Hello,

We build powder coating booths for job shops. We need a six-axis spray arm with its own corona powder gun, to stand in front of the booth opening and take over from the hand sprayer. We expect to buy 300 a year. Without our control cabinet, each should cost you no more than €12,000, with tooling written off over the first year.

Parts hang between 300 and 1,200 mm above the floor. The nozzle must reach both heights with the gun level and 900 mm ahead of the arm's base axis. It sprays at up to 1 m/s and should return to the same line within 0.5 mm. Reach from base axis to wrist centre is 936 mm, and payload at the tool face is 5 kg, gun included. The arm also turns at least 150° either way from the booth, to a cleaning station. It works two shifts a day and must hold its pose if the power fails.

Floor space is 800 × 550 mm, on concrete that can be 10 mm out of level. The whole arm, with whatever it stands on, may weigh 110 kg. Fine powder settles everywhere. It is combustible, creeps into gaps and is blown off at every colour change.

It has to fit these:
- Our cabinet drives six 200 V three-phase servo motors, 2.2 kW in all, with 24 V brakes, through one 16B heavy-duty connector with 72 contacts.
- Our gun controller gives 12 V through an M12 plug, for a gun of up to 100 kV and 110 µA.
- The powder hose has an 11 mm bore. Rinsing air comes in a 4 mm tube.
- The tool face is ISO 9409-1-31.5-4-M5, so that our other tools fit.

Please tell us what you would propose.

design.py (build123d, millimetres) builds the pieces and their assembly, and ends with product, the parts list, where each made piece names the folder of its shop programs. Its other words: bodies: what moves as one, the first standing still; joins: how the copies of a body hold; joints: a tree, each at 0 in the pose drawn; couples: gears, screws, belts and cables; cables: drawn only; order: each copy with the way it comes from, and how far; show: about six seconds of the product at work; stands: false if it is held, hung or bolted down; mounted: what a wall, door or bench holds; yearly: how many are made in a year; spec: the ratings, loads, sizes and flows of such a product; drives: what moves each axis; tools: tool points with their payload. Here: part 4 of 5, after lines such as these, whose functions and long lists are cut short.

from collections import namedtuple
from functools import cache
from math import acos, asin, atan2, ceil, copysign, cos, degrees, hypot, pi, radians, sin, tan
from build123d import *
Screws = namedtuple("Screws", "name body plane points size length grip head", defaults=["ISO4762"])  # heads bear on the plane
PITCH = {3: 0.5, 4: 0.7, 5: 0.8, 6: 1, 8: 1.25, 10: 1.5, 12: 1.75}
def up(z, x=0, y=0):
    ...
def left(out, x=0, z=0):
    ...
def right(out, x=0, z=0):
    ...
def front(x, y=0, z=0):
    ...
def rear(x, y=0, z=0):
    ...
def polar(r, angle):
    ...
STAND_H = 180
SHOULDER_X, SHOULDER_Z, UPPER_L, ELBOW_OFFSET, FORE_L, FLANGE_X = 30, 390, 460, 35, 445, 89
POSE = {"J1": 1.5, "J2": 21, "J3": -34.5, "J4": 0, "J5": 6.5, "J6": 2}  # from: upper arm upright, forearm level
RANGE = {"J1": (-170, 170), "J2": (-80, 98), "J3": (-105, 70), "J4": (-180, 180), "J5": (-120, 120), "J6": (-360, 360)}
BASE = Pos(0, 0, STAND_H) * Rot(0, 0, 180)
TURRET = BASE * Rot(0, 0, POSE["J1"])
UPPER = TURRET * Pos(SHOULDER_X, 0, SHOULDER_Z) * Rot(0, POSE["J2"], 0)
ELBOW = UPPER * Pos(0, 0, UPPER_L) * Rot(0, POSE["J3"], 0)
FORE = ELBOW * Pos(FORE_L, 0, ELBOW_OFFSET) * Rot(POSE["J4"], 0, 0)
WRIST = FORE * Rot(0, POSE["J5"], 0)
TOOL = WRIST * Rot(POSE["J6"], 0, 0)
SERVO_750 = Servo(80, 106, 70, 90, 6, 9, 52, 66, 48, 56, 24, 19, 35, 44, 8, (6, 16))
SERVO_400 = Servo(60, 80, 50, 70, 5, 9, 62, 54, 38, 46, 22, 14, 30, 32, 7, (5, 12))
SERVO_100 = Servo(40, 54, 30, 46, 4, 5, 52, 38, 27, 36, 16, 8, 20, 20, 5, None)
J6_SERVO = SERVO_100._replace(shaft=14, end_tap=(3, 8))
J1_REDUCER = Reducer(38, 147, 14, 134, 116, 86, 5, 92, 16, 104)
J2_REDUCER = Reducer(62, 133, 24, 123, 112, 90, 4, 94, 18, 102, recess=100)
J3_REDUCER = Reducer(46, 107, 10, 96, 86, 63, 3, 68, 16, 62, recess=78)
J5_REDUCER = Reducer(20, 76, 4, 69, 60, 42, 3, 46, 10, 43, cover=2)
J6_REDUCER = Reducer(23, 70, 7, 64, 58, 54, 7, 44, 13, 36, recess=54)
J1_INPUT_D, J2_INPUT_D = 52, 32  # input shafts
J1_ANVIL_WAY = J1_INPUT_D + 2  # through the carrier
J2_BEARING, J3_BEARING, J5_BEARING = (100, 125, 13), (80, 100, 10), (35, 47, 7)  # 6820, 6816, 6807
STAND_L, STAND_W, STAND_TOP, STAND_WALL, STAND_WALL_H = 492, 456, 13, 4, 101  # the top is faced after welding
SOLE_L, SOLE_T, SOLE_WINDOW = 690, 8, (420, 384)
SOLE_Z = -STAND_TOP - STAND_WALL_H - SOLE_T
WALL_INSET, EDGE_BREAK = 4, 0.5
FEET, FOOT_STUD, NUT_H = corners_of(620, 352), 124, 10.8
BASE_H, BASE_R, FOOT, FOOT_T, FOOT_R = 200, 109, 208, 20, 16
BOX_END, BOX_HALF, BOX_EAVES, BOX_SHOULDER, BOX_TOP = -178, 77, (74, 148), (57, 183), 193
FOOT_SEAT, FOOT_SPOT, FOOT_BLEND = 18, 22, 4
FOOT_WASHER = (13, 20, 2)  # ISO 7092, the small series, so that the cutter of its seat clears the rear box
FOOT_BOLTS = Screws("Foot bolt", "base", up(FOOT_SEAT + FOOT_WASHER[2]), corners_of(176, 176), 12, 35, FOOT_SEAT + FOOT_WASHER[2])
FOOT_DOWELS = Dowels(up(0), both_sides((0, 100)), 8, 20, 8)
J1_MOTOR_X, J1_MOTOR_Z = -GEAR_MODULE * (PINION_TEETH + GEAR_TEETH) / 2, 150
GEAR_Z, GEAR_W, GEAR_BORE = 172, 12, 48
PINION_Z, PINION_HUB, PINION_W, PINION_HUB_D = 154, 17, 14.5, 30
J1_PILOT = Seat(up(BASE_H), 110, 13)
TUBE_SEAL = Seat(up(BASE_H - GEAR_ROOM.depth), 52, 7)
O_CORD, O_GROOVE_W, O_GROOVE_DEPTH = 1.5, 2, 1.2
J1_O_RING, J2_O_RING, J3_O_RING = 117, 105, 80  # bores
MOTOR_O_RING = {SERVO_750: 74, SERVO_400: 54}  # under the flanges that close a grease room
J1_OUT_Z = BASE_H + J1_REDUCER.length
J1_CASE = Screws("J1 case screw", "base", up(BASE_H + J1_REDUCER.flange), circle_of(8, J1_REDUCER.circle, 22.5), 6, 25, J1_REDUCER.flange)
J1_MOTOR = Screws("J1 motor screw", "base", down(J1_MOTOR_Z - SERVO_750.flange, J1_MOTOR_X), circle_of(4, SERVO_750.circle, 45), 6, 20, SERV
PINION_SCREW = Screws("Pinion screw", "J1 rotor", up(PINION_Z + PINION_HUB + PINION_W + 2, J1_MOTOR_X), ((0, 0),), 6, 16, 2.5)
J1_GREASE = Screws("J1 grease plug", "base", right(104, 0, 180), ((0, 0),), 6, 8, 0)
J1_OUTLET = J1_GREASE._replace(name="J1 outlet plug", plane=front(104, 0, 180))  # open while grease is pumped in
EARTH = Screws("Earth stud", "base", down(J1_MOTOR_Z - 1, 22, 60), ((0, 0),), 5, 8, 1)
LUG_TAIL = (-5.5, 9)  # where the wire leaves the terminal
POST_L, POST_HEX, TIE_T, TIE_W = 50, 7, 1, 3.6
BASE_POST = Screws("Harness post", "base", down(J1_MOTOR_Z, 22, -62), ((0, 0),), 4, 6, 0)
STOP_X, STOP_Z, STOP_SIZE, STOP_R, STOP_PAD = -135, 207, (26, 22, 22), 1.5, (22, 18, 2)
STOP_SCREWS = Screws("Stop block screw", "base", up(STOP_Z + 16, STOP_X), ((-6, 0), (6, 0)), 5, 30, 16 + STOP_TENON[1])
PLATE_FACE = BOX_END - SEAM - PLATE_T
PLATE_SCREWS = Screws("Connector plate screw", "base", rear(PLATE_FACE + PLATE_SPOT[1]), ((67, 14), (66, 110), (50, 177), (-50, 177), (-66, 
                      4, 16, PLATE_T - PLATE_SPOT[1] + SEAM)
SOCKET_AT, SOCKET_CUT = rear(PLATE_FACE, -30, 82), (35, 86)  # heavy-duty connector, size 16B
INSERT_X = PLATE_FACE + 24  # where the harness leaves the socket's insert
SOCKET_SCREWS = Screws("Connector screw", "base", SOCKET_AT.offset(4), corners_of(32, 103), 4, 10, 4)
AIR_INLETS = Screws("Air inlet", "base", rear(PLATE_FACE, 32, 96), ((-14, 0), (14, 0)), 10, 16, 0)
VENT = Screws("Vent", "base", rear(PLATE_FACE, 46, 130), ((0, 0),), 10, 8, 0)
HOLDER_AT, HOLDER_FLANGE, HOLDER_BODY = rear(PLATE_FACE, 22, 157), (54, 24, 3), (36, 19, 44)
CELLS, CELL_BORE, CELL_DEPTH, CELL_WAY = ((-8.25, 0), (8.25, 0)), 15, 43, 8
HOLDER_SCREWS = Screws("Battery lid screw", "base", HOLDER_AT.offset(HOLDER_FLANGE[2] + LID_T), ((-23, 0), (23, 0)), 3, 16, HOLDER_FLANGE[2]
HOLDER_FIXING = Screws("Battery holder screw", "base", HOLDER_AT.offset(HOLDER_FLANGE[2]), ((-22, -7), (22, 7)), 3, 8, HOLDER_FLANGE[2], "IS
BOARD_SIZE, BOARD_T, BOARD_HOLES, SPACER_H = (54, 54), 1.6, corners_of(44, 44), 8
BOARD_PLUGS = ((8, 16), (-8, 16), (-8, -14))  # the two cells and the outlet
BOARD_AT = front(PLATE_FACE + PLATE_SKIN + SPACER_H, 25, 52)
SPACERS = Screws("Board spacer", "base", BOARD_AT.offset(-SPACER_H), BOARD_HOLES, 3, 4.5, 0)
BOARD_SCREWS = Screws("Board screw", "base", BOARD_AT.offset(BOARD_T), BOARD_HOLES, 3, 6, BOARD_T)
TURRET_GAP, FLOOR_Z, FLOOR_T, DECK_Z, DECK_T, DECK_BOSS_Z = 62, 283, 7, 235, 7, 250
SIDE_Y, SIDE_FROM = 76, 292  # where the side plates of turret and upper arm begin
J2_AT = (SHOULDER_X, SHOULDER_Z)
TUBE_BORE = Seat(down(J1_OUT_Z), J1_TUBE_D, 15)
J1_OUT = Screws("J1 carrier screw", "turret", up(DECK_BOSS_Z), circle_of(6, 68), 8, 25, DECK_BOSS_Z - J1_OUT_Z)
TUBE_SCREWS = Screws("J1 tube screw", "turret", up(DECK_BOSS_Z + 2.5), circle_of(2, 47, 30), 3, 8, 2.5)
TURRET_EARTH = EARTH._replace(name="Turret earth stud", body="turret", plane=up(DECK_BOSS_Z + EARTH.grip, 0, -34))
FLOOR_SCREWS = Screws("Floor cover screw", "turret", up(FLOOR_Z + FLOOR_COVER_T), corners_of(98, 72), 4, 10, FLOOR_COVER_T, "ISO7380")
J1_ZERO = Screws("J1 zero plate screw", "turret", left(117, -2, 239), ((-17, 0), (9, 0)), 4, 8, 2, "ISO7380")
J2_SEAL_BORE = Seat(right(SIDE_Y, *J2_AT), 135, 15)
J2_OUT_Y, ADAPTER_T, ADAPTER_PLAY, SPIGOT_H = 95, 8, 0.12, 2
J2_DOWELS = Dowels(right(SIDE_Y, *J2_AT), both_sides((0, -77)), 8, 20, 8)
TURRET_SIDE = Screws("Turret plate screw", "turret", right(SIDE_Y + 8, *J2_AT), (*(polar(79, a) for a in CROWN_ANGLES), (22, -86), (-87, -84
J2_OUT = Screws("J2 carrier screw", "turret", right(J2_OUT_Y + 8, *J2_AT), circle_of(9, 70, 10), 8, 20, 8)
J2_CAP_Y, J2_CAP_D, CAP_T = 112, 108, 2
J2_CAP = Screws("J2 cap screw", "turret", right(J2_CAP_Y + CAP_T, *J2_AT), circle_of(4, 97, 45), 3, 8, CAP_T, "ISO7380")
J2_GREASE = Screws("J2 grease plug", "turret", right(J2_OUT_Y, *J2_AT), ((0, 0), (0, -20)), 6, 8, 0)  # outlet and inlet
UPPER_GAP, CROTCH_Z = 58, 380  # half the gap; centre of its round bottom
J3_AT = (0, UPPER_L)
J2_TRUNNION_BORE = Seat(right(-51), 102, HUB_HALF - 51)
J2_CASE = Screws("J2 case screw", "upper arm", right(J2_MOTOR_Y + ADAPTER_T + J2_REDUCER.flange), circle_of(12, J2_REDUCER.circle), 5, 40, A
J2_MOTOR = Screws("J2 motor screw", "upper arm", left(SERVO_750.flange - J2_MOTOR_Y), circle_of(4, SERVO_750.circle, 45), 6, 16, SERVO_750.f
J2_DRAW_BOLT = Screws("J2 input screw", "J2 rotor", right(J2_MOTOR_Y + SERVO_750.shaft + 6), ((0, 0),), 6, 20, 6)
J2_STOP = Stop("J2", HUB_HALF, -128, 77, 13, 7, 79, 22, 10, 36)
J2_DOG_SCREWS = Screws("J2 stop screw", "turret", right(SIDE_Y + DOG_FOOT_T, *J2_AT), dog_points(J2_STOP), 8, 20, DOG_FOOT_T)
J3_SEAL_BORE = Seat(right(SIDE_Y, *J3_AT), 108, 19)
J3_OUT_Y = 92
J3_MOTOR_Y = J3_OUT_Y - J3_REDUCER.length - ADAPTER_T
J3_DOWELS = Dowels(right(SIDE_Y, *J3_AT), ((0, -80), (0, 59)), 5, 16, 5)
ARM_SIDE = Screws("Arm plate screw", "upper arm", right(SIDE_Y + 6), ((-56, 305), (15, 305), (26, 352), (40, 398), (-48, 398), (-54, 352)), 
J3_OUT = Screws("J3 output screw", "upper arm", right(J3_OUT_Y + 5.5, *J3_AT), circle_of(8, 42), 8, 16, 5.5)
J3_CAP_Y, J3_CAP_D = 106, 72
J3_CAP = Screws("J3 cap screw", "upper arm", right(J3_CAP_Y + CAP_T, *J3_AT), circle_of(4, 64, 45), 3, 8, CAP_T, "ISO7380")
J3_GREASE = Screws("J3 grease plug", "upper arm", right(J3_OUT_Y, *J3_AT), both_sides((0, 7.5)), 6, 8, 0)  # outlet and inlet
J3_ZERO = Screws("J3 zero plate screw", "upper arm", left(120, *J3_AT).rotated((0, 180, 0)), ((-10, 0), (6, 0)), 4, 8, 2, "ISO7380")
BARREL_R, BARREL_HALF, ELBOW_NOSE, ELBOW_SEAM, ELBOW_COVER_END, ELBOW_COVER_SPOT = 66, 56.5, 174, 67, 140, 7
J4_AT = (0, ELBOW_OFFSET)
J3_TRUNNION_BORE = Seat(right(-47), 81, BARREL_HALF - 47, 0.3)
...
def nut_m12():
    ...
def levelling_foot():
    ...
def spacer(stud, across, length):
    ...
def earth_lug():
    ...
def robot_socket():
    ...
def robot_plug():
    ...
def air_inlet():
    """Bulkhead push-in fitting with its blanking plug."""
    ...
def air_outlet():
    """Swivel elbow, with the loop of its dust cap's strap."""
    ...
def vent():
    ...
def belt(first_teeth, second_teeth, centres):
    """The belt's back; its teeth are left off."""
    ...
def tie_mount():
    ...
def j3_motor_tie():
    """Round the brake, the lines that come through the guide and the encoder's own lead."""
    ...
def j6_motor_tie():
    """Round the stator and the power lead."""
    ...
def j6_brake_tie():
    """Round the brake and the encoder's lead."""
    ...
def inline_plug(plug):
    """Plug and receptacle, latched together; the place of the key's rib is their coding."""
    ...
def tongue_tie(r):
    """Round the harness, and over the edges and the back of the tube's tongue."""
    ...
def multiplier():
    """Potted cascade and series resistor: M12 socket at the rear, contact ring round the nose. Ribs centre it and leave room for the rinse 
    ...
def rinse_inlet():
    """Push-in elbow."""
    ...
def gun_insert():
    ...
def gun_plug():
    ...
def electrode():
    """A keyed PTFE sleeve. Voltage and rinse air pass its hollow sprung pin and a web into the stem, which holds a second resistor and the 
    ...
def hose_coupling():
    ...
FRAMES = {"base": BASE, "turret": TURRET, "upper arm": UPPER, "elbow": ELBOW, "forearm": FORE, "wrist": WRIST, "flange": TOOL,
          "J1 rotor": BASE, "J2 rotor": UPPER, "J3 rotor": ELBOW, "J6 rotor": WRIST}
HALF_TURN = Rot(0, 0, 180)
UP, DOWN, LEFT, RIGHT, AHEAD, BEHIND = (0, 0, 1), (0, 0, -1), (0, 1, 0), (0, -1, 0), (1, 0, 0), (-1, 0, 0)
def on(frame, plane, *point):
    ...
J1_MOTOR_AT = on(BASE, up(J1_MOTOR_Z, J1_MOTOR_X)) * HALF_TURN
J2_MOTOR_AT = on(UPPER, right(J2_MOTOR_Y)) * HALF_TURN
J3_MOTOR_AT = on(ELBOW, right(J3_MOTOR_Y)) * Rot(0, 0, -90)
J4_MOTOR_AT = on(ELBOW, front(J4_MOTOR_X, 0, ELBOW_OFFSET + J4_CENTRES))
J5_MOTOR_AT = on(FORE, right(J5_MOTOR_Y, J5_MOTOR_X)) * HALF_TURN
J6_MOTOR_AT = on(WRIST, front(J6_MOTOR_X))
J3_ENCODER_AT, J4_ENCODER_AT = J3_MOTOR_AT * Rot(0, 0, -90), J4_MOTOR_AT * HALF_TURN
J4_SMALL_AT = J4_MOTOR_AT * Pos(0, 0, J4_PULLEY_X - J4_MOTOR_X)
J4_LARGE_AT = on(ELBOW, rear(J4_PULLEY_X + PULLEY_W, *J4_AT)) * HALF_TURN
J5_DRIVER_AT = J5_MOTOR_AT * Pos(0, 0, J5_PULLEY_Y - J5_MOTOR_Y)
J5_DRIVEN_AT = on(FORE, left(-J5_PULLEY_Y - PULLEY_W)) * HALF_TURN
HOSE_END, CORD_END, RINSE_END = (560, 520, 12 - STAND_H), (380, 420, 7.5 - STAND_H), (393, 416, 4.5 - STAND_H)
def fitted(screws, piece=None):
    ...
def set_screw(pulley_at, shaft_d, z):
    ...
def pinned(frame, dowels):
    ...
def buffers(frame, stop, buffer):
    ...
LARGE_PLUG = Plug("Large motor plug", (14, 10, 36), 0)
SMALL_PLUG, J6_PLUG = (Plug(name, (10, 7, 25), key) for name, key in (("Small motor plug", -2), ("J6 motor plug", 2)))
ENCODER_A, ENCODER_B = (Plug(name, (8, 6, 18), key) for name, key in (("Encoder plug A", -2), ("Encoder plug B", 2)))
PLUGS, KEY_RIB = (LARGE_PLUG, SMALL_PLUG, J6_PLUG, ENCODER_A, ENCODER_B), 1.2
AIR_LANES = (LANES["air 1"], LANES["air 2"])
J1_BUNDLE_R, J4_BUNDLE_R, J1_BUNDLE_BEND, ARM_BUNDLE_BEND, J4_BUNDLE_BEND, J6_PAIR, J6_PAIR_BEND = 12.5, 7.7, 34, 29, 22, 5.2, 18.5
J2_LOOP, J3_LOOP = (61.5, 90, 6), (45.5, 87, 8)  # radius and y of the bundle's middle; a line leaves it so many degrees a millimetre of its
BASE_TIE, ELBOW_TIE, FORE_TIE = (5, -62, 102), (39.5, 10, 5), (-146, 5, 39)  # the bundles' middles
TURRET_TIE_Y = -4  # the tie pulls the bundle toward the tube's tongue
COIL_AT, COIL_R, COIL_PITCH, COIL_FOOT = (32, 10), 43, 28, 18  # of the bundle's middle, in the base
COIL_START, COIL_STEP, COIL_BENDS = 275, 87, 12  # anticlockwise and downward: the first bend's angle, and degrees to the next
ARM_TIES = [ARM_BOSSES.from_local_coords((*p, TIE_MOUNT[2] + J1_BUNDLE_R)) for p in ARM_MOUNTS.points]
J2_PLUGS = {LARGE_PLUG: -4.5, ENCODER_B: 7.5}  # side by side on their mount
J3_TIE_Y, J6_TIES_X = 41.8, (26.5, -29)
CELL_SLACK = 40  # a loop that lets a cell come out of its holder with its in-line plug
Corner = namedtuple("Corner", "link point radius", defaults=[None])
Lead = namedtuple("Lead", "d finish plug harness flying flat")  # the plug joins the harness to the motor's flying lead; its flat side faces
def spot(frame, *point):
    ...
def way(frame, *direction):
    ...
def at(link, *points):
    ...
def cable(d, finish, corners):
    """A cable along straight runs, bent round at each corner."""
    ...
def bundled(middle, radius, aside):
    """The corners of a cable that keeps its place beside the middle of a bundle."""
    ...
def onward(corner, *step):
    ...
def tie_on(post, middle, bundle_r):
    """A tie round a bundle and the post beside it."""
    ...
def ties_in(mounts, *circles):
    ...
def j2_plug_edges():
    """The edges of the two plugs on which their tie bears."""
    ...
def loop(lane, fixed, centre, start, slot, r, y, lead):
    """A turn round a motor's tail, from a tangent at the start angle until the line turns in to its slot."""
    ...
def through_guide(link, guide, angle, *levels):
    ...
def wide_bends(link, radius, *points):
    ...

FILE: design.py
def coil():
    """A clock-spring loop round the J1 axis, under the tube: its open turns wind up and unwind as the turret turns."""
    r, fall = COIL_R / cos(radians(COIL_STEP / 2)), COIL_PITCH * COIL_STEP / 360
    entry, *turns = (Vector(*COIL_AT, COIL_FOOT + (COIL_BENDS - 1 - k) * fall) + polar(r, COIL_START + k * COIL_STEP) for k in range(COIL_BENDS))
    return at("base", entry) + wide_bends("base", 0.95 * COIL_R, *turns)


def to_turret(lane):
    """From the connector plate to the base's tie, down to the foot of the coil, and up through the coil and the J1 tube."""
    (x, y, _), insert_y = BASE_TIE, SOCKET_AT.origin.Y
    middle = (at("base", (0, 0, 150), (0, 0, 120)) + coil()
              + at("base", (x, y, COIL_FOOT), (x, y, 140), (-46, -54, 140), (-108, -54, 78), (-145, insert_y, 78), (INSERT_X, insert_y, 78)))
    corners = bundled(middle, J1_BUNDLE_BEND, way(BASE, lane.column, lane.layer))[::-1]
    if lane not in AIR_LANES:
        return corners
    _, y, z = AIR_INLETS.plane.from_local_coords(AIR_INLETS.points[1 - AIR_LANES.index(lane)])
    return at("base", (PLATE_FACE + AIR_INLETS.length, y, z), (-156 + y / 5, y, z)) + onward(corners[2], -36, 40, -8) + onward(corners[2], -16, 0, -16) + corners[3:]


def to_shoulder(lane):
    """On across the turret's deck, under and round the J2 motor's tail in the left cheek, and through the guide into the hub."""
    (r, y, _), x, start, inside = J2_LOOP, -23, -112, 32 + max(lane.layer, 0)
    deck = at("turret", (lane.column, TURRET_TIE_Y + lane.layer, 272 - lane.layer), (x + lane.column, y + lane.layer, 259 - lane.layer))
    tangent = Vector(J2_AT) + polar(r, start)
    arch = tangent + polar(57, start - 90)
    u, v = polar(lane.column, start)
    bow = bundled(at("turret", (tangent.X, y, tangent.Y), (arch.X, y, arch.Y), (x, y, 259)), ARM_BUNDLE_BEND, way(TURRET, u, lane.layer, v))
    u, v = polar(68, 0.65 * lane.j2 + 36)
    fan = at("upper arm", (u, inside, v), (0.7 * u - 14, 18 + 1.6 * lane.layer, 102))
    return (to_turret(lane) + deck + bow[1:2] + loop(lane, "turret", J2_AT, start, lane.j2 - POSE["J2"], *J2_LOOP)
            + through_guide("upper arm", J2_GUIDE, lane.j2, y + lane.layer, inside) + fan)


def up_the_arm(lane):
    """Through the upper arm's two ties, and up the front of its left cheek."""
    (r, y, _), (upper, lower) = J3_LOOP, ARM_TIES
    middle = at("upper arm", (0, y, UPPER_L - r), (43, y, UPPER_L - r), (-9, 54, 271), upper + (0, 0, 33), lower - (0, 0, 20))
    return bundled(middle, ARM_BUNDLE_BEND, way(UPPER, 0, lane.layer, -lane.column))[:0:-1]


def to_window(lane, plug, turn_at, foot):
    """A J2 line leaves the bundle after the lower tie and turns down to its plug behind the window; also the corner from which its flying lead rises to that plug."""
    tied_at = up_the_arm(lane)[0]
    x, y, _ = ARM_BOSSES.from_local_coords((ARM_POST.points[0][0] + J2_PLUGS[plug], 0, POST_L + TIE_MOUNT[2] + plug.size[1] / 2))
    harness = to_shoulder(lane) + [tied_at] + onward(tied_at, 0, 0, 30) + at("upper arm", turn_at, (x, y, turn_at[2]))
    return harness, at("upper arm", (x, y, foot))


def into_elbow(lane, y):
    """On up the arm, under and round the J3 motor's tail, and through the guide to the tie round the brake."""
    return (to_shoulder(lane) + up_the_arm(lane) + loop(lane, "upper arm", J3_AT, 270, lane.j3 - POSE["J3"], *J3_LOOP)
            + through_guide("elbow", J3_GUIDE, lane.j3, J3_LOOP[1] + lane.layer, y))


def to_forearm(lane, place):
    """On to the elbow's tie, under and round the J3 motor, from behind it straight through the J4 tube, and round the J5 motor to the forearm's tie."""
    aside, tube = way(ELBOW, 0, *polar(5.1, place)), at("elbow", (ELBOW_NOSE, 0, ELBOW_OFFSET))
    (x, _, z), (u, _, w) = ELBOW_TIE, FORE_TIE
    barrel = at("elbow", (J4_MOTOR_X, 0, ELBOW_OFFSET), (-39, -8, 43)) + wide_bends("elbow", 36, (-43, -4, -53)) + wide_bends("elbow", 30, (41, -12, -47))
    behind = bundled(tube + barrel + at("elbow", (x, -13, z), (x, 20, z)), J4_BUNDLE_BEND, aside)
    ahead = bundled(tube + at("forearm", (-197, 0, 0), (-162, 0, -38), (-99, 0, -38), (-99, -20, w), (u, -21, w), (u, 10, w)), J4_BUNDLE_BEND, aside)
    return into_elbow(lane, 33) + behind[:0:-1] + ahead[1:]


def branch(corners, rise, *points):
    """Leaves the bundle a little beyond the forearm's tie."""
    return corners[:-1] + onward(corners[-1], 0, rise, 0) + at("forearm", *points)


def to_wrist(side):
    """The J6 leads lie side by side: from their tie back round the J5 motor, and under the left cover to the trunnion."""
    x, y, z = FORE_LUG_AT.offset(TIE_MOUNT[2] + SIGNAL_D / 2).origin
    middle = at("forearm", (x, y, z), (-160, y, z), (-208, y, -24), (-208, y, 24), (-160, y, 32.4), (-130, y, 32.4), (-100, 52, 31), (-42, 52, 33), (0, 52, 0))
    return bundled(middle, J6_PAIR_BEND, way(FORE, 0, 0, side * J6_PAIR / 2))[1:-1]

@cache
def motor_leads():
    """Power and feedback of J1 to J6. The plugs lie behind the connector plate, the upper arm's cover, the elbow's and the forearm's left one; no two in one room fit each other."""

    def lead(d, finish, outlet, plug, harness, flying, flat):
        return Lead(d, finish, plug, harness, flying + [Corner((harness + flying)[-1].link, outlet)], way(FRAMES[harness[-1].link], *flat))

    def power(place, servo, *route):
        return lead(servo.lead, "orange plastic", spot(place, *power_outlet(servo)), *route)

    def feedback(place, servo, *route):
        return lead(SIGNAL_D, "green plastic", spot(place, *encoder_outlet(servo)), *route)

    j2_power, j2_power_rise = to_window(LANES["J2 power"], LARGE_PLUG, (-48, -26, 254), 156)
    j2_encoder, j2_encoder_rise = to_window(LANES["J2 encoder"], ENCODER_B, (-7, 25, 232), 174)
    return [
        power(J1_MOTOR_AT, SERVO_750, LARGE_PLUG, at("base", (INSERT_X, -38, 116), (-135, -38, 116)), at("base", (-135, 58, 116), (-135, 58, 60), (-110.5, 0, 60)), AHEAD),
        power(J2_MOTOR_AT, SERVO_750, LARGE_PLUG, j2_power, j2_power_rise + at("upper arm", (-30, -18, 108), (-45.6, 10, 58), (-45.6, 33, 0)), AHEAD),
        power(J3_MOTOR_AT, SERVO_400, LARGE_PLUG, into_elbow(LANES["J3 power"], 37) + at("elbow", (2, 6, 38)), at("elbow", (92, 36, 36), (80, 17, -32), (0, 21, -35.1)), UP),
        power(J4_MOTOR_AT, SERVO_100, SMALL_PLUG, into_elbow(LANES["J4 power"], 26) + at("elbow", (25, 24, 68)), [], LEFT),
        power(J5_MOTOR_AT, SERVO_100, SMALL_PLUG, branch(to_forearm(LANES["J5 power"], 0), 20, (-159, 30, 0)), [], BEHIND),
        power(J6_MOTOR_AT, SERVO_100, J6_PLUG, branch(to_forearm(LANES["J6 power"], 60), 20, (-107, 31, 34)),
              at("forearm", (-107, 39.5, -29.4)) + to_wrist(1) + at("forearm", (3, 52, -6)) + at("wrist", (8, 24.1, 0)), AHEAD),
        feedback(J1_MOTOR_AT, SERVO_750, ENCODER_A, at("base", (INSERT_X, -25, 50), (-148, -25, 50), (-118, -25, 22)), at("base", (-118, 45, 22), (-102, 45, 72), (-102, 0, 72)), UP),
        feedback(J2_MOTOR_AT, SERVO_750, ENCODER_B, j2_encoder, j2_encoder_rise + at("upper arm", (-54, 0, 70), (-68, 32, 0), (-36, 36, 0)), AHEAD),
        feedback(J3_ENCODER_AT, SERVO_400, ENCODER_A, into_elbow(LANES["J3 encoder"], 25) + at("elbow", (-14, 34, 62)),
                 at("elbow", (-11, -33, 78), (-44, -4, 44), (-43, 20, 21), (-30, 30, 0)), UP),
        feedback(J4_ENCODER_AT, SERVO_100, ENCODER_B, into_elbow(LANES["J4 encoder"], 20) + at("elbow", (-5, 35, 79)), at("elbow", (9, -20, 66), (54, -17, 12), (57, -22, 68)), UP),
        feedback(J5_MOTOR_AT, SERVO_100, ENCODER_A, branch(to_forearm(LANES["J5 encoder"], 120), 21, (-196, 31, 36)), at("forearm", (-196, 24, -34), (-157, 24, -34), (-157, 24, 0)), LEFT),
        feedback(J6_MOTOR_AT, SERVO_100, ENCODER_B, branch(to_forearm(LANES["J6 encoder"], 240), 18, (-97, 30, 41)),
                 at("forearm", (-97, 39.5, -34.6)) + to_wrist(-1) + at("forearm", (4, 52, 1)) + at("wrist", (-4, 22, 0)), AHEAD),
    ]


def plug_plane(lead):
    """A plug lies on the straight run from the harness to the flying lead, midway between the bends."""
    (_, start, toward), (_, end, _) = cable(lead.d, lead.finish, lead.harness[-2:] + lead.flying[:2])["through"][2:4]
    return Plane((Vector(start) + Vector(end)) / 2, lead.flat.cross(Vector(toward)), toward)


def leads_with(plug):
    return [lead for lead in motor_leads() if lead.plug == plug]


def motor_plugs(plug):
    pair = inline_plug(plug)
    return [plug_plane(lead).location * pair for lead in leads_with(plug)]


def motor_cables():
    cables = []
    for lead in motor_leads():
        ends = [Corner(lead.harness[-1].link, plug_plane(lead).offset(side * lead.plug.size[2] / 2).origin) for side in (-1, 1)]
        cables += [cable(lead.d, lead.finish, corners) for corners in (lead.harness + ends[:1], ends[1:] + lead.flying)]
    return cables


def air_tubes():
    x = AIR_OUTLETS.plane.origin.X
    return [cable(AIR_D, "blue plastic", branch(to_forearm(lane, place), 14, (-205 + y / 2, 24, 40 - y / 5), (-205 + y / 2, y, 12), (x, y, 14), (x, y, 45)))
            for lane, place, (_, y) in zip(AIR_LANES, (180, 300), AIR_OUTLETS.points)]


def base_wires():
    board_x, cell_x = BOARD_AT.origin.X + BOARD_T, PLATE_FACE - HOLDER_FLANGE[2] + CELL_DEPTH
    wires = []
    for pole, finish in ((-1, "red plastic"), (1, "black plastic")):
        for cell, (u, v) in zip(CELLS, BOARD_PLUGS):
            (_, y, z), (_, plug_y, plug_z) = HOLDER_AT.from_local_coords(cell), BOARD_AT.from_local_coords((u + pole, v))
            wires.append(cable(1.2, finish, at("base", (cell_x, y + pole, z), (-126, y + pole, z), (-126, plug_y, plug_z - CELL_SLACK), (-142, plug_y, plug_z - CELL_SLACK),
                                               (-142, plug_y, plug_z), (board_x, plug_y, plug_z))))
        _, y, z = BOARD_AT.from_local_coords((BOARD_PLUGS[2][0] + pole, BOARD_PLUGS[2][1]))
        wires.append(cable(1.2, finish, at("base", (board_x, y, z), (-152 + pole, y, z), (-152 + pole, -16 - pole, z + 8), (INSERT_X, -16 - pole, z + 8))))
    (x, y, z), lug_y = EARTH.plane.offset(LUG_TAIL[1] - EARTH.grip).from_local_coords((LUG_TAIL[0], 0)), TURRET_EARTH.plane.origin.Y + LUG_TAIL[0]
    base_earth = at("base", (INSERT_X, -20, 104), (-119, -20, 104), (-119, 50, 104), (x, y, 104), (x, y, z))
    lane = LANES["earth"]
    turret_earth = to_turret(lane) + at("turret", (lane.column, TURRET_TIE_Y + lane.layer, 274), (0, lug_y, 274), (0, lug_y, DECK_BOSS_Z + LUG_TAIL[1]))
    return [*wires, *(cable(EARTH_D, "yellow plastic", run) for run in (base_earth, turret_earth))]


def hanging(d, finish, start, *rest):
    """A line that leaves the gun backward and hangs free, through places and headings beside the stand."""
    ends = [("flange", start, BEHIND), *(("base", point, toward) for point, toward in rest)]
    return {"d": d, "finish": finish, "through": [[link, list(spot(FRAMES[link], *p)), list(way(FRAMES[link], *v).normalized())] for link, p, v in ends]}


def gun_lines():
    """Powder hose, cord, and the rinse air's tube along the cord."""
    return [hanging(16, "#b9b9b4 rubber", (GUN_REAR - GUN_CAP_L - 6, GUN_Y, 0), ((488, 160, 280), (0.1, 0.1, -1)), ((715, 330, -150), (0.5, 1, -0.3)), (HOSE_END, BEHIND)),
            hanging(7, "black rubber", (GUN_PLUG_X - 26, CASCADE_Y, 0), ((480, 185, 400), (-0.3, 0.1, -1)), (CORD_END, LEFT)),
            hanging(AIR_D, "black plastic", RINSE_INLET.plane.from_local_coords(RINSE_TAIL), ((484, 181, 398), (-0.3, 0.1, -1)), (RINSE_END, LEFT))]


if __name__ == "__main__":
    stand_side, stand_end, foot, nut, stop_pad = make_stand_side(), make_stand_end(), levelling_foot(), nut_m12(), make_stop_pad()
    j5_pulley, gasket, tag, bracket, plug = make_j5_pulley(), make_forearm_gasket(), make_zero_tag(), make_zero_bracket(), gun_plug()
    lug, post, large_motor_ring = earth_lug(), spacer(BASE_POST, POST_HEX, POST_L), o_ring(MOTOR_O_RING[SERVO_750])
    gun_ring, tube_ring, insert = o_ring(GUN_O_RING), o_ring(POWDER_TUBE_D), gun_insert()
    mount = Pos(0, 0, -MOUNT_FLOOR) * tie_mount()
    wall_z = -STAND_TOP - STAND_WALL_H / 2
    assembly = Compound(children=[
        BASE * Pos(0, 0, SOLE_Z) * make_stand_sole(),  # Stand sole-1
        *[on(BASE, side(STAND_W / 2 - WALL_INSET - STAND_WALL, 0, wall_z)) * stand_side for side in (left, right)],  # Stand side
        *[on(BASE * Rot(0, 0, a), front(STAND_L / 2 - WALL_INSET - STAND_WALL, 0, wall_z)) * stand_end for a in (0, 180)],  # Stand end
        BASE * Pos(0, 0, -STAND_TOP) * make_stand_top(),  # Stand top-1
        *[BASE * Pos(x, y, -STAND_H) * foot for x, y in FEET],  # Levelling foot
        *[BASE * Pos(x, y, z) * nut for z in (SOLE_Z - NUT_H, SOLE_Z + SOLE_T) for x, y in FEET],  # Foot nut
        *pinned(BASE, FOOT_DOWELS),  # Foot dowel

        BASE * make_base(),  # Base-1
        *[on(BASE, up(FOOT_SEAT), *p) * ring(*FOOT_WASHER) for p in FOOT_BOLTS.points],  # Foot washer
        *fitted(FOOT_BOLTS),  # Foot bolt
        on(BASE, TUBE_SEAL.plane) * Rot(180, 0, 0) * lip_seal(TUBE_BORE.d, TUBE_SEAL.d, TUBE_SEAL.depth),  # J1 tube seal-1
        on(BASE, up(BASE_H - O_GROOVE_DEPTH / 2)) * o_ring(J1_O_RING),  # J1 O-ring-1
        on(BASE, up(J1_OUT_Z)) * cycloid_case(J1_REDUCER, J1_CASE, J1_PILOT.depth - 1),  # J1 reducer case-1
        on(TURRET, up(J1_OUT_Z)) * cycloid_carrier(J1_REDUCER, J1_OUT, J1_INPUT_D, J1_PILOT.depth - 1, J1_ANVIL_WAY),  # J1 reducer carrier-1
        on(BASE, up(J1_OUT_Z)) * HALF_TURN * j1_input_shaft(),  # J1 reducer input-1
        on(BASE, up(GEAR_Z)) * HALF_TURN * make_j1_centre_gear(),  # J1 centre gear-1
        *fitted(J1_CASE),  # J1 case screw
        *fitted(J1_GREASE),  # J1 grease plug
        *fitted(J1_OUTLET),  # J1 outlet plug
        J1_MOTOR_AT * motor_stator(SERVO_750),  # J1 motor stator-1
        J1_MOTOR_AT * motor_rotor(SERVO_750),  # J1 motor rotor-1
        J1_MOTOR_AT * motor_brake(SERVO_750),  # J1 brake-1
        J1_MOTOR_AT * motor_encoder(SERVO_750),  # J1 encoder-1
        J1_MOTOR_AT * Pos(0, 0, O_GROOVE_DEPTH / 2) * large_motor_ring,  # Motor O-ring-1
        *fitted(J1_MOTOR),  # J1 motor screw
        J1_MOTOR_AT * Pos(0, 0, PINION_Z - J1_MOTOR_Z) * make_j1_pinion(),  # J1 pinion-1
        on(BASE, PINION_SCREW.plane.offset(-2)) * ring(6.6, 22, 2),  # Pinion washer-1
        *fitted(PINION_SCREW),  # Pinion screw
        on(BASE, EARTH.plane.offset(-EARTH.grip)) * lug,  # Earth lug-1
        *fitted(EARTH),  # Earth stud
        on(BASE, BASE_POST.plane) * post,  # Harness post-1
        tie_on(BASE_POST, BASE_TIE, J1_BUNDLE_R),  # Base tie-1
        on(BASE, up(STOP_Z, STOP_X)) * make_stop_block(),  # J1 stop block-1
        *[on(BASE, side(STOP_SIZE[1] / 2, STOP_X, STOP_Z + 12)) * stop_pad for side in (left, right)],  # J1 stop buffer
        *fitted(STOP_SCREWS),  # Stop block screw
        on(BASE, rear(BOX_END + 0.05)) * make_connector_gasket(),  # Connector gasket-1
        BASE * make_connector_plate(),  # Connector plate-1
        *fitted(PLATE_SCREWS),  # Connector plate screw
        on(BASE, SOCKET_AT) * robot_socket(),  # Robot socket-1
        *fitted(SOCKET_SCREWS),  # Connector screw
        on(BASE, SOCKET_AT.offset(28)) * robot_plug(),  # Robot plug-1
        *fitted(AIR_INLETS, air_inlet()),  # Air inlet
        *fitted(VENT, vent()),  # Vent
        on(BASE, HOLDER_AT) * make_battery_holder(),  # Battery holder-1
        *fitted(HOLDER_FIXING),  # Battery holder screw
        *[on(BASE, HOLDER_AT, *p, HOLDER_FLANGE[2] - CELL_DEPTH) * ring(0, 14.5, 50.5) for p in CELLS],  # Backup cell
        on(BASE, HOLDER_AT.offset(HOLDER_FLANGE[2])) * make_battery_lid(),  # Battery lid-1
        *fitted(HOLDER_SCREWS),  # Battery lid screw
        *fitted(SPACERS, spacer(SPACERS, 5, SPACER_H)),  # Board spacer
        on(BASE, BOARD_AT) * make_backup_board(),  # Backup board-1
        *fitted(BOARD_SCREWS),  # Board screw

        TURRET * make_turret(),  # Turret-1
        *fitted(J1_OUT),  # J1 carrier screw
        on(TURRET, up(DECK_BOSS_Z)) * make_j1_cable_tube(),  # J1 cable tube-1
        *fitted(TUBE_SCREWS),  # J1 tube screw
        on(TURRET, up(DECK_BOSS_Z + J1_TONGUE[1] + 0.5)) * tongue_tie(J1_TONGUE[0]),  # Turret tie-1
        on(TURRET, TURRET_EARTH.plane.offset(-EARTH.grip)) * Rot(0, 0, 90) * lug,  # Earth lug-2
        *fitted(TURRET_EARTH),  # Turret earth stud
        on(TURRET, up(FLOOR_Z)) * make_floor_cover(),  # Floor cover-1
        *fitted(FLOOR_SCREWS),  # Floor cover screw
        on(TURRET, J1_ZERO.plane.offset(-J1_ZERO.grip)) * make_j1_zero_plate(),  # J1 zero plate-1
        *fitted(J1_ZERO),  # J1 zero plate screw
        on(TURRET, left(TURRET_GAP, *J2_AT)) * outer_ring(*J2_BEARING),  # J2 bearing outer ring-1
        on(UPPER, left(TURRET_GAP)) * inner_ring(*J2_BEARING),  # J2 bearing inner ring-1
        on(TURRET, right(SIDE_Y - 12, *J2_AT)) * lip_seal(J2_REDUCER.body_d, J2_SEAL_BORE.d, 12),  # J2 seal-1
        on(TURRET, J2_DOWELS.plane) * Rot(0, 0, J2_STOP.angle) * make_j2_stop_dog(),  # J2 stop dog-1
        *fitted(J2_DOG_SCREWS),  # J2 stop screw
        *pinned(TURRET, J2_DOWELS),  # J2 dowel
        TURRET * make_turret_side_plate(),  # Turret side plate-1
        *fitted(TURRET_SIDE),  # Turret plate screw
        *fitted(J2_OUT),  # J2 carrier screw
        *fitted(J2_GREASE),  # J2 grease plug
        on(TURRET, right(J2_CAP_Y, *J2_AT)) * make_j2_cap(),  # J2 cap-1
        *fitted(J2_CAP),  # J2 cap screw
        on(TURRET, right(J2_OUT_Y, *J2_AT)) * cycloid_carrier(J2_REDUCER, J2_OUT, J2_INPUT_D),  # J2 reducer carrier-1

        UPPER * make_upper_arm(),  # Upper arm-1
        on(UPPER, right(J2_OUT_Y)) * cycloid_case(J2_REDUCER, J2_CASE),  # J2 reducer case-1
        J2_MOTOR_AT * j2_input_shaft(),  # J2 reducer input-1
        *fitted(J2_DRAW_BOLT),  # J2 input screw
        *fitted(J2_CASE),  # J2 case screw
        J2_MOTOR_AT * make_j2_motor_adapter(),  # J2 adapter-1
        J2_MOTOR_AT * Pos(0, 0, ADAPTER_T - O_GROOVE_DEPTH / 2) * o_ring(J2_O_RING),  # J2 O-ring-1
        J2_MOTOR_AT * motor_stator(SERVO_750),  # J2 motor stator-1
        J2_MOTOR_AT * motor_rotor(SERVO_750),  # J2 motor rotor-1
        J2_MOTOR_AT * motor_brake(SERVO_750),  # J2 brake-1
        J2_MOTOR_AT * motor_encoder(SERVO_750),  # J2 encoder-1
        J2_MOTOR_AT * Pos(0, 0, O_GROOVE_DEPTH / 2) * large_motor_ring,  # Motor O-ring-2
        *fitted(J2_MOTOR),  # J2 motor screw
        on(UPPER, left(J2_TRUNNION_BORE.plane.origin.Y)) * make_j2_trunnion(),  # J2 trunnion-1
        on(UPPER, left(J2_TRUNNION_BORE.plane.origin.Y)) * make_j2_cable_guide(),  # J2 cable guide-1
        *[placed for screws in (ARM_MOUNTS, PLUG_MOUNT, FORE_MOUNT) for placed in fitted(screws, mount)],  # Tie mount
        *fitted(ARM_MOUNTS),  # Arm mount screw
        *ties_in(ARM_MOUNTS, (0, J1_BUNDLE_R, J1_BUNDLE_R)),  # Arm tie
        on(UPPER, ARM_POST.plane, *ARM_POST.points[0]) * post,  # Harness post-4
        *fitted(PLUG_MOUNT),  # Post mount screw
        *ties_in(PLUG_MOUNT, *j2_plug_edges()),  # J2 plug tie
        on(UPPER, ARM_WINDOW_AT) * make_arm_cover(),  # Arm cover-1
        *fitted(ARM_COVER_SCREWS),  # Arm cover screw
        *buffers(UPPER, J2_STOP, make_j2_stop_buffer()),  # J2 stop buffer
        on(UPPER, J3_ZERO.plane.offset(-J3_ZERO.grip)) * make_j3_zero_plate(),  # J3 zero plate-1
        *fitted(J3_ZERO),  # J3 zero plate screw
        on(UPPER, left(UPPER_GAP, *J3_AT)) * outer_ring(*J3_BEARING),  # J3 bearing outer ring-1
        on(ELBOW, left(UPPER_GAP)) * inner_ring(*J3_BEARING),  # J3 bearing inner ring-1
        on(UPPER, right(SIDE_Y - 10, *J3_AT)) * lip_seal(J3_REDUCER.body_d, J3_SEAL_BORE.d, 10),  # J3 seal-1
        on(UPPER, J3_DOWELS.plane) * Rot(0, 0, J3_STOP.angle) * make_j3_stop_dog(),  # J3 stop dog-1
        *fitted(J3_DOG_SCREWS),  # J3 stop screw
        *pinned(UPPER, J3_DOWELS),  # J3 dowel
        UPPER * make_arm_side_plate(),  # Arm side plate-1
        *fitted(ARM_SIDE),  # Arm plate screw
        *fitted(J3_OUT),  # J3 output screw
        *fitted(J3_GREASE),  # J3 grease plug
        on(UPPER, right(J3_CAP_Y, *J3_AT)) * make_j3_cap(),  # J3 cap-1
        *fitted(J3_CAP),  # J3 cap screw
        on(UPPER, right(J3_OUT_Y, *J3_AT)) * wave_output(J3_REDUCER, J3_OUT, J3_GREASE),  # J3 flexspline-1

        ELBOW * make_elbow_housing(),  # Elbow housing-1
        on(ELBOW, right(J3_OUT_Y)) * wave_case(J3_REDUCER, J3_CASE),  # J3 circular spline-1
        J3_MOTOR_AT * Pos(0, 0, J3_OUT_Y - J3_MOTOR_Y) * wave_generator(J3_REDUCER, SERVO_400),  # J3 wave generator-1
        on(ELBOW, J3_END_SCREW.plane.offset(-J3_WASHER[2])) * ring(*J3_WASHER),  # J3 input washer-1
        *fitted(J3_END_SCREW),  # J3 input screw
        *fitted(J3_CASE),  # J3 case screw
        on(ELBOW, right(J3_MOTOR_Y)) * make_j3_motor_adapter(),  # J3 adapter-1
        J3_MOTOR_AT * Pos(0, 0, ADAPTER_T - O_GROOVE_DEPTH / 2) * o_ring(J3_O_RING),  # J3 O-ring-1
        J3_MOTOR_AT * motor_stator(SERVO_400),  # J3 motor stator-1
        J3_MOTOR_AT * motor_rotor(SERVO_400),  # J3 motor rotor-1
        J3_MOTOR_AT * motor_brake(SERVO_400),  # J3 brake-1
        J3_ENCODER_AT * motor_encoder(SERVO_400),  # J3 encoder-1
        J3_MOTOR_AT * Pos(0, 0, O_GROOVE_DEPTH / 2) * o_ring(MOTOR_O_RING[SERVO_400]),  # J3 motor O-ring-1
        *fitted(J3_MOTOR),  # J3 motor screw
        on(ELBOW, left(J3_TRUNNION_BORE.plane.origin.Y)) * make_j3_trunnion(),  # J3 trunnion-1
        on(ELBOW, left(J3_TRUNNION_BORE.plane.origin.Y)) * make_j3_cable_guide(),  # J3 cable guide-1
        on(ELBOW, right(-J3_TIE_Y)) * j3_motor_tie(),  # J3 motor tie-1
        *buffers(ELBOW, J3_STOP, make_j3_stop_buffer()),  # J3 stop buffer

        on(ELBOW, front(J4_MOTOR_X, *J4_AT)) * make_j4_motor_plate(),  # J4 motor plate-1
        *fitted(J4_PLATE, hexagon_screw(J4_PLATE)),  # J4 plate screw
        on(ELBOW, ELBOW_POST.plane) * post,  # Harness post-2
        tie_on(ELBOW_POST, ELBOW_TIE, J4_BUNDLE_R),  # Elbow tie-1
        J4_MOTOR_AT * motor_stator(SERVO_100),  # J4 motor stator-1
        J4_MOTOR_AT * motor_rotor(SERVO_100),  # J4 motor rotor-1
        J4_MOTOR_AT * motor_brake(SERVO_100),  # J4 brake-1
        J4_ENCODER_AT * motor_encoder(SERVO_100),  # J4 encoder-1
        *fitted(J4_MOTOR),  # J4 motor screw
        J4_SMALL_AT * make_j4_motor_pulley(),  # J4 small pulley-1
        J4_LARGE_AT * make_j4_input_pulley(),  # J4 large pulley-1
        *[set_screw(place, d, -J4_HUB_L / 2) for place, d in ((J4_SMALL_AT, SERVO_100.shaft_d), (J4_LARGE_AT, J4_SHAFT_D))],  # J4 set screw
        on(ELBOW, front(J4_PULLEY_X + 0.5, *J4_AT)) * Rot(0, 0, 90) * belt(J4_LARGE_TEETH, J4_SMALL_TEETH, J4_CENTRES),  # J4 belt-1
        on(ELBOW, front(FORE_L + J4_OUT_X, *J4_AT)) * j4_flexspline(),  # J4 flexspline-1
        on(ELBOW, front(FORE_L + J4_OUT_X, *J4_AT)) * j4_wave_generator(),  # J4 wave generator-1
        on(ELBOW, front(ELBOW_NOSE, *J4_AT)) * make_j4_ring(),  # J4 ring-1
        *fitted(J4_CASE),  # J4 case screw
        on(ELBOW, up(ELBOW_SEAM - 0.05)) * make_elbow_gasket(),  # Elbow gasket-1
        ELBOW * make_elbow_cover(),  # Elbow cover-1
        *fitted(ELBOW_COVER),  # Elbow cover screw
        *[on(ELBOW, top) * bracket for top in BRACKET_PADS],  # Zero bracket
        *fitted(FRONT_BRACKET),  # Front bracket screw
        *fitted(REAR_BRACKET),  # Rear bracket screw

        FORE * make_forearm(),  # Forearm-1
        on(FORE, front(J4_OUT_X)) * j4_circular_spline(),  # J4 circular spline-1
        *fitted(J4_OUT),  # J4 output screw
        on(FORE, J4_OUT.plane) * make_j4_cable_tube(),  # J4 cable tube-1
        on(FORE, FORE_POST.plane) * post,  # Harness post-3
        tie_on(FORE_POST, FORE_TIE, J4_BUNDLE_R),  # Forearm tie-1
        on(FORE, rear(FORE_CROTCH)) * sealing_cap(),  # Sealing cap-1
        on(FORE, right(J5_MOTOR_Y, J5_MOTOR_X)) * make_j5_motor_plate(),  # J5 motor plate-1
        *fitted(J5_PLATE),  # J5 plate screw
        J5_MOTOR_AT * motor_stator(SERVO_100),  # J5 motor stator-1
        J5_MOTOR_AT * motor_rotor(SERVO_100),  # J5 motor rotor-1
        J5_MOTOR_AT * motor_brake(SERVO_100),  # J5 brake-1
        J5_MOTOR_AT * motor_encoder(SERVO_100),  # J5 encoder-1
        *fitted(J5_MOTOR),  # J5 motor screw
        *[place * j5_pulley for place in (J5_DRIVER_AT, J5_DRIVEN_AT)],  # J5 pulley
        *[set_screw(place, SERVO_100.shaft_d, PULLEY_W / 2) for place in (J5_DRIVER_AT, J5_DRIVEN_AT)],  # J5 set screw
        on(FORE, right(J5_PULLEY_Y + 0.5, J5_MOTOR_X)) * belt(J5_TEETH, J5_TEETH, -J5_MOTOR_X),  # J5 belt-1
        on(FORE, left(-J5_OUT_Y)) * wave_case(J5_REDUCER, J5_CASE, SERVO_100.shaft_d),  # J5 circular spline-1
        on(FORE, left(-J5_OUT_Y)) * HALF_TURN * wave_generator(J5_REDUCER, SERVO_100, 9),  # J5 wave generator-1
        *fitted(J5_CASE),  # J5 case screw
        on(FORE, left(FORE_SIDE)) * make_j5_trunnion(),  # J5 trunnion-1
        *fitted(J5_TRUNNION),  # J5 trunnion screw
        on(FORE, left(FORE_SIDE)) * make_j5_cable_guide(),  # J5 cable guide-1
        *fitted(FORE_MOUNT),  # Forearm mount screw
        *ties_in(FORE_MOUNT, *((side * J6_PAIR / 2, SIGNAL_D / 2, SIGNAL_D / 2) for side in (1, -1))),  # J6 lead tie
        *[on(FORE, side(FORE_SIDE - 0.05)) * gasket for side in (left, right)],  # Forearm gasket
        FORE * make_belt_cover(),  # Right forearm cover-1
        *fitted(BELT_COVER),  # Right cover screw
        *fitted(NOSE_SCREWS),  # Right cover nose screw
        FORE * make_cable_cover(),  # Left forearm cover-1
        *fitted(CABLE_COVER),  # Left cover screw
        *fitted(CHEEK_SCREWS),  # Cheek screw
        on(FORE, J5_CAP.plane.offset(-J5_CAP.grip)) * make_j5_cap(),  # J5 cap-1
        *fitted(J5_CAP),  # J5 cap screw
        *fitted(J5_CAP_LONG),  # Long J5 cap screw
        *[on(FORE, screws.plane.offset(-screws.grip)) * tag for screws in (J4_TAG, J5_TAG)],  # Zero tag
        *fitted(J4_TAG),  # J4 tag screw
        *fitted(J5_TAG),  # J5 tag screw
        *fitted(AIR_OUTLETS, air_outlet()),  # Air outlet
        on(FORE, left(WRIST_HALF - J5_BEARING[2])) * inner_ring(*J5_BEARING),  # J5 bearing inner ring-1

        WRIST * make_wrist_body(),  # Wrist body-1
        on(WRIST, left(WRIST_HALF - J5_BEARING[2])) * outer_ring(*J5_BEARING),  # J5 bearing outer ring-1
        on(WRIST, left(-J5_OUT_Y)) * wave_output(J5_REDUCER, J5_OUT),  # J5 flexspline-1
        *fitted(J5_OUT),  # J5 output screw
        J6_MOTOR_AT * make_j6_motor_adapter(),  # J6 adapter-1
        J6_MOTOR_AT * motor_stator(SERVO_100),  # J6 motor stator-1
        J6_MOTOR_AT * motor_rotor(J6_SERVO),  # J6 motor rotor-1
        J6_MOTOR_AT * motor_brake(SERVO_100),  # J6 brake-1
        J6_MOTOR_AT * motor_encoder(SERVO_100),  # J6 encoder-1
        *fitted(J6_MOTOR),  # J6 motor screw
        on(WRIST, front(J6_TIES_X[0])) * j6_motor_tie(),  # J6 motor tie-1
        on(WRIST, front(J6_TIES_X[1])) * j6_brake_tie(),  # J6 brake tie-1
        on(WRIST, front(J6_OUT_X)) * wave_case(J6_REDUCER, J6_CASE),  # J6 circular spline-1
        on(WRIST, front(J6_OUT_X)) * wave_generator(J6_REDUCER, J6_SERVO),  # J6 wave generator-1
        on(WRIST, J6_END_SCREW.plane.offset(-J6_WASHER[2])) * ring(*J6_WASHER),  # J6 input washer-1
        *fitted(J6_END_SCREW),  # J6 input screw
        *fitted(J6_CASE),  # J6 case screw

        on(TOOL, front(J6_OUT_X)) * wave_output(J6_REDUCER, J6_OUT),  # J6 flexspline-1
        on(TOOL, front(J6_OUT_X)) * make_tool_flange(),  # Tool flange-1
        *fitted(J6_OUT),  # J6 output screw
        on(TOOL, front(FLANGE_X - 6), FLANGE_CIRCLE / 2, 0) * ring(0, FLANGE_PIN, 10),  # Flange dowel-1
        on(TOOL, front(FLANGE_X)) * make_gun_bracket(),  # Gun bracket-1
        *fitted(FLANGE_SCREWS),  # Gun bracket screw
        TOOL * make_gun_body(),  # Gun body-1
        *[on(TOOL, GUN_SEAT, *p) * insert for p in GUN_SCREWS.points],  # Gun insert
        *pinned(TOOL, GUN_DOWELS),  # Gun dowel
        *fitted(GUN_SCREWS),  # Gun screw
        *fitted(RINSE_INLET, rinse_inlet()),  # Rinse air inlet
        on(TOOL, front(GUN_REAR, CASCADE_Y)) * multiplier(),  # Voltage multiplier-1
        on(TOOL, front(GUN_REAR - TUBE_SOCKET + TUBE_FLOAT, GUN_Y)) * make_powder_tube(),  # Powder tube-1
        on(TOOL, rear(GUN_REAR, GUN_Y)) * make_hose_barb(),  # Hose barb-1
        *[on(TOOL, front(x, y)) * tube_ring for x, y in ((GUN_REAR - GLAND_IN, GUN_Y), (ELECTRODE_X + GLAND_IN, GUN_Y), (GUN_REAR + O_GROOVE_DEPTH / 2, CASCADE_Y))],  # Tube O-ring
        *[on(TOOL, front(x, y)) * gun_ring for x, y in ((GUN_REAR + 2 * GLAND_IN, CASCADE_Y), (NOZZLE_X - GLAND_IN, GUN_Y))],  # Gun O-ring
        on(TOOL, front(ELECTRODE_X + ELECTRODE_GLAND, GUN_Y)) * o_ring(ELECTRODE_O_RING),  # Electrode O-ring-1
        TOOL * make_gun_cap(),  # Gun cap-1
        *fitted(GUN_CAP),  # Gun cap screw
        on(TOOL, front(ELECTRODE_X, GUN_Y)) * electrode(),  # Electrode-1
        on(TOOL, front(NOZZLE_X, GUN_Y)) * make_nozzle(),  # Nozzle-1
        on(TOOL, front(GUN_FRONT, GUN_Y)) * make_gun_nut(),  # Gun nut-1
        on(TOOL, rear(GUN_PLUG_X, CASCADE_Y)) * plug,  # Gun plug-1
        on(BASE, left(CORD_END[1], CORD_END[0], CORD_END[2])) * plug,  # Gun plug-2
        on(BASE, rear(*HOSE_END)) * hose_coupling(),  # Hose plug-1
        on(BASE, left(RINSE_END[1], RINSE_END[0], RINSE_END[2])) * ring(2.6, 9, 30),  # Rinse air coupling-1

        *motor_plugs(LARGE_PLUG),  # Large motor plug
        *motor_plugs(SMALL_PLUG),  # Small motor plug
        *motor_plugs(J6_PLUG),  # J6 motor plug
        *motor_plugs(ENCODER_A),  # Encoder plug A
        *motor_plugs(ENCODER_B),  # Encoder plug B
    ])

# ---------------------------------------------------------------- the product

ORANGE, BLACK = "#ff9c00 paint", "#141416 paint"
CAST, BAR, SHEET, STEEL, STAINLESS, ACETAL = "aluminium A356", "aluminium 6061-T6", "aluminium 5052-H32", "mild steel S235", "stainless steel 304", "acetal (POM)"
LOADED_SCREWS = (  # class 12.9
    J1_CASE, J1_MOTOR, PINION_SCREW, J1_OUT, TUBE_SCREWS, J2_OUT, J2_GREASE, J2_CASE, J2_MOTOR, J3_OUT, J3_GREASE, J3_CASE, J3_MOTOR, J4_PLATE, J4_MOTOR, J4_CASE, J4_OUT,
    J5_PLATE, J5_MOTOR, J5_CASE, J5_TRUNNION, J5_OUT, J6_MOTOR, J6_CASE, J6_OUT, FOOT_BOLTS, STOP_SCREWS, J1_GREASE, TURRET_SIDE, ARM_SIDE, CHEEK_SCREWS, FLANGE_SCREWS,
    J1_OUTLET, J2_DRAW_BOLT, J3_END_SCREW, J6_END_SCREW, J2_DOG_SCREWS, J3_DOG_SCREWS)
COVER_SCREWS = (  # stainless
    EARTH, TURRET_EARTH, PLATE_SCREWS, SOCKET_SCREWS, HOLDER_SCREWS, BOARD_SCREWS, FLOOR_SCREWS, J1_ZERO, J2_CAP, J3_ZERO, J3_CAP, ELBOW_COVER, FRONT_BRACKET, REAR_BRACKET,
    BELT_COVER, CABLE_COVER, J5_CAP, J4_TAG, J5_TAG, GUN_CAP, GUN_SCREWS, HOLDER_FIXING, NOSE_SCREWS, J5_CAP_LONG, ARM_COVER_SCREWS, ARM_MOUNTS, PLUG_MOUNT, FORE_MOUNT)
MOTOR_PARTS, CYCLOID_PARTS, WAVE_PARTS = ("motor stator", "motor rotor", "brake", "encoder"), ("reducer case", "reducer carrier", "reducer input"), ("circular spline", "flexspline", "wave generator")
MOTOR_PLUGS = {name: [f"{plug.name}-{k}" for plug in PLUGS for k, lead in enumerate(leads_with(plug), 1) if lead.harness[-1].link == name] for name in FRAMES}


def made(folder, material, finish):
    return {"folder": folder, "material": material, "finish": finish}


def bought(name, material, finish, grams, threads=()):
    return {"bought": name, "material": material, "finish": finish, "grams": grams, **({"threads": list(threads)} if threads else {})}


def thread(male, d, start, end, point=(0, 0), pitch=None):
    return {"male": male, "d": d, "pitch": pitch or PITCH[d], "from": [*point, start], "to": [*point, end]}


def motor_pieces(axis, servo):
    name, grams = {
        80: ("AC servo motor 200 V 750 W 2.39 N m, frame 80, with shaft seal, flying leads, 24 V brake 3.2 N m and 17-bit absolute encoder", (1500, 620, 620, 110)),
        60: ("AC servo motor 200 V 400 W 1.27 N m, frame 60, with shaft seal, flying leads, 24 V brake 1.5 N m and 17-bit absolute encoder", (820, 330, 370, 80)),
        40: ("AC servo motor 200 V 100 W 0.32 N m, frame 40, with shaft seal, flying leads, 24 V brake 0.32 N m and 17-bit absolute encoder", (300, 110, 170, 40))}[servo.side]
    shaft_end = [thread(False, servo.end_tap[0], servo.shaft, servo.shaft - servo.end_tap[1])] if servo.end_tap else []
    finishes, threads = ("black paint", "steel", "blackened steel", "black plastic"), ([], shaft_end, [], [])
    return {f"{axis} {part}": bought(name, "steel", *rest) for part, *rest in zip(MOTOR_PARTS, finishes, grams, threads)}


def reducer_pieces(axis, parts, name, grams, *output_screws):
    """The fixed part, the output and the input."""
    tapped = [thread(False, s.size, 0, s.grip - s.length - 1.5, p) for s in output_screws for p in s.points]
    return {f"{axis} {part}": bought(name, "steel", *rest) for part, *rest in zip(parts, ("blackened steel", "steel", "steel"), grams, ([], tapped, []))}


def copies(*pieces):
    """Copy names: all screws of a pattern, a copy as named, or the first copy of a piece."""
    names = []
    for piece in pieces:
        if isinstance(piece, Screws):
            names += several(piece.name, len(piece.points))
        else:
            names.append(piece if piece[0] == "@" or piece.rpartition("-")[2].isdigit() else piece + "-1")
    return names


def several(piece, count, first=1):
    return [f"{piece}-{first + k}" for k in range(count)]


def unit(axis, parts):
    return [f"{axis} {part}" for part in parts]


def link(name, *pieces, motors=()):
    fixed = [f"{axis} {part}" for axis in motors for part in MOTOR_PARTS if part != "motor rotor"]
    return {name: copies(*pieces, *fixed, *(s for s in LOADED_SCREWS + COVER_SCREWS if s.body == name))}


def hinge(name, fixed, moving, frame, axis):
    limits = {"range": [end - POSE[name] for end in RANGE[name]]} if name in RANGE else {}
    return {"name": name, "type": "hinge", "on": fixed, "moves": moving, "at": list(frame.position), "axis": list(way(frame, *axis)), **limits}


def first(*pieces):
    return {"put": copies(*pieces)}


def put(frame, side, travel, *steps):
    """Steps from one side, one after the other; a list goes in together."""
    return [{"put": copies(*step) if isinstance(step, list) else copies(step), "from": list(way(frame, *side)), "travel": travel} for step in steps]


def tied(*ties):
    return [{"put": copies(tie), "in_place": "tied"} for tie in ties]


def plugged(name):
    return {"put": MOTOR_PLUGS[name], "in_place": "threaded"}


def group(name, *steps):
    return {"group": name, "steps": list(steps)}


def motor_group(axis, place, on_flange, screws, *on_shaft, ties=()):
    return group(f"{axis} motor", first(*unit(axis, MOTOR_PARTS)), *put(place, UP, 50, *on_flange), *put(place, DOWN, 140, screws), *put(place, UP, 50, *on_shaft), *tied(*ties))


def belt_motor_group(axis, place, screws, pulley_copy, set_screw_copy, *hung_on):
    steps = motor_group(axis, place, [f"{axis} motor plate"], screws, pulley_copy)
    return group(steps["group"], *steps["steps"], *put(place, AHEAD, 30, set_screw_copy), *put(place, UP, 30, *hung_on))


def drive(axis, rated, peak, speed):
    return {"joint": axis, "by": copies(f"{axis} motor stator", f"{axis} motor rotor"), "rated": rated, "peak": peak, "speed": speed, "brake": True}


def geared(follower, axis, ratio, *between):
    return {"follows": follower, "drive": axis, "ratio": ratio, "between": copies(*between), "unit": True}


def move(seconds, *angles):
    return {"move": dict(zip(RANGE, angles)), "seconds": seconds}


product = {
    "name": "Six-axis robot arm with powder spray gun",
    "yearly": 300,
    "pieces": {
        "Stand sole": made("stand_sole", STEEL, "#77787a paint"),
        "Stand side": made("stand_side", STEEL, "#77787a paint"),
        "Stand end": made("stand_end", STEEL, "#77787a paint"),
        "Stand top": made("stand_top", STEEL, "#77787a paint"),
        "Base": made("base", CAST, BLACK),
        "J1 centre gear": made("j1_centre_gear", "case-hardening steel 16MnCr5", "steel"),
        "J1 pinion": made("j1_pinion", "case-hardening steel 16MnCr5", "steel"),
        "J1 stop block": made("stop_block", "steel C45", "zinc steel"),
        "J1 stop buffer": made("stop_pad", "rubber NBR", "black rubber"),
        "Connector gasket": made("connector_gasket", "rubber NBR", "black rubber"),
        "Connector plate": made("connector_plate", BAR, BLACK),
        "Battery holder": made("battery_holder", ACETAL, "black plastic"),
        "Battery lid": made("battery_lid", ACETAL, "black plastic"),
        "Backup board": made("backup_board", "FR4", "green plastic"),
        "Turret": made("turret", CAST, ORANGE),
        "J1 cable tube": made("j1_cable_tube", "steel C45", "blackened steel"),
        "Floor cover": made("floor_cover", SHEET, ORANGE),
        "J1 zero plate": made("j1_zero_plate", STAINLESS, "stainless steel"),
        "Turret side plate": made("turret_side_plate", CAST, ORANGE),
        "J2 cap": made("j2_cap", SHEET, ORANGE),
        "Upper arm": made("upper_arm", CAST, ORANGE),
        "J2 adapter": made("j2_motor_adapter", "steel C45", "blackened steel"),
        "J2 trunnion": made("j2_trunnion", "steel C45", "steel"),
        "J2 stop dog": made("j2_stop_dog", "steel C45", "blackened steel"),
        "J2 stop buffer": made("j2_stop_buffer", "PA6", "black plastic"),
        "J3 zero plate": made("j3_zero_plate", STAINLESS, "stainless steel"),
        "Arm side plate": made("arm_side_plate", CAST, ORANGE),
        "J3 cap": made("j3_cap", SHEET, ORANGE),
        "Elbow housing": made("elbow_housing", CAST, ORANGE),
        "J3 adapter": made("j3_motor_adapter", "steel C45", "blackened steel"),
        "J3 trunnion": made("j3_trunnion", "steel C45", "steel"),
        "J3 stop dog": made("j3_stop_dog", "steel C45", "blackened steel"),
        "J3 stop buffer": made("j3_stop_buffer", "PA6", "black plastic"),
        "J4 motor plate": made("j4_motor_plate", STEEL, "zinc steel"),
        "J4 small pulley": made("j4_motor_pulley", BAR, "aluminium"),
        "J4 large pulley": made("j4_input_pulley", BAR, "aluminium"),
        "J4 ring": made("j4_ring", BAR, ORANGE),
        "Elbow gasket": made("elbow_gasket", "rubber NBR", "black rubber"),
        "Elbow cover": made("elbow_cover", CAST, ORANGE),
        "Zero bracket": made("zero_bracket", STAINLESS, "stainless steel"),
        "Forearm": made("forearm", CAST, ORANGE),
        "J4 cable tube": made("j4_cable_tube", BAR, "aluminium"),
        "J5 motor plate": made("j5_motor_plate", STEEL, "zinc steel"),
        "J5 pulley": made("j5_pulley", BAR, "aluminium"),
        "J5 trunnion": made("j5_trunnion", "steel C45", "blackened steel"),
        "Forearm gasket": made("forearm_gasket", "rubber NBR", "black rubber"),
        "Right forearm cover": made("belt_cover", CAST, ORANGE),
        "Left forearm cover": made("cable_cover", CAST, ORANGE),
        "J5 cap": made("j5_cap", BAR, ORANGE),
        "Zero tag": made("zero_tag", STAINLESS, "stainless steel"),
        "Wrist body": made("wrist_body", CAST, ORANGE),
        "J6 adapter": made("j6_motor_adapter", "aluminium 7075-T6", "aluminium"),
        "Tool flange": made("tool_flange", "steel C45", "blackened steel"),
        "Gun bracket": made("gun_bracket", "structural steel S355", "blackened steel"),
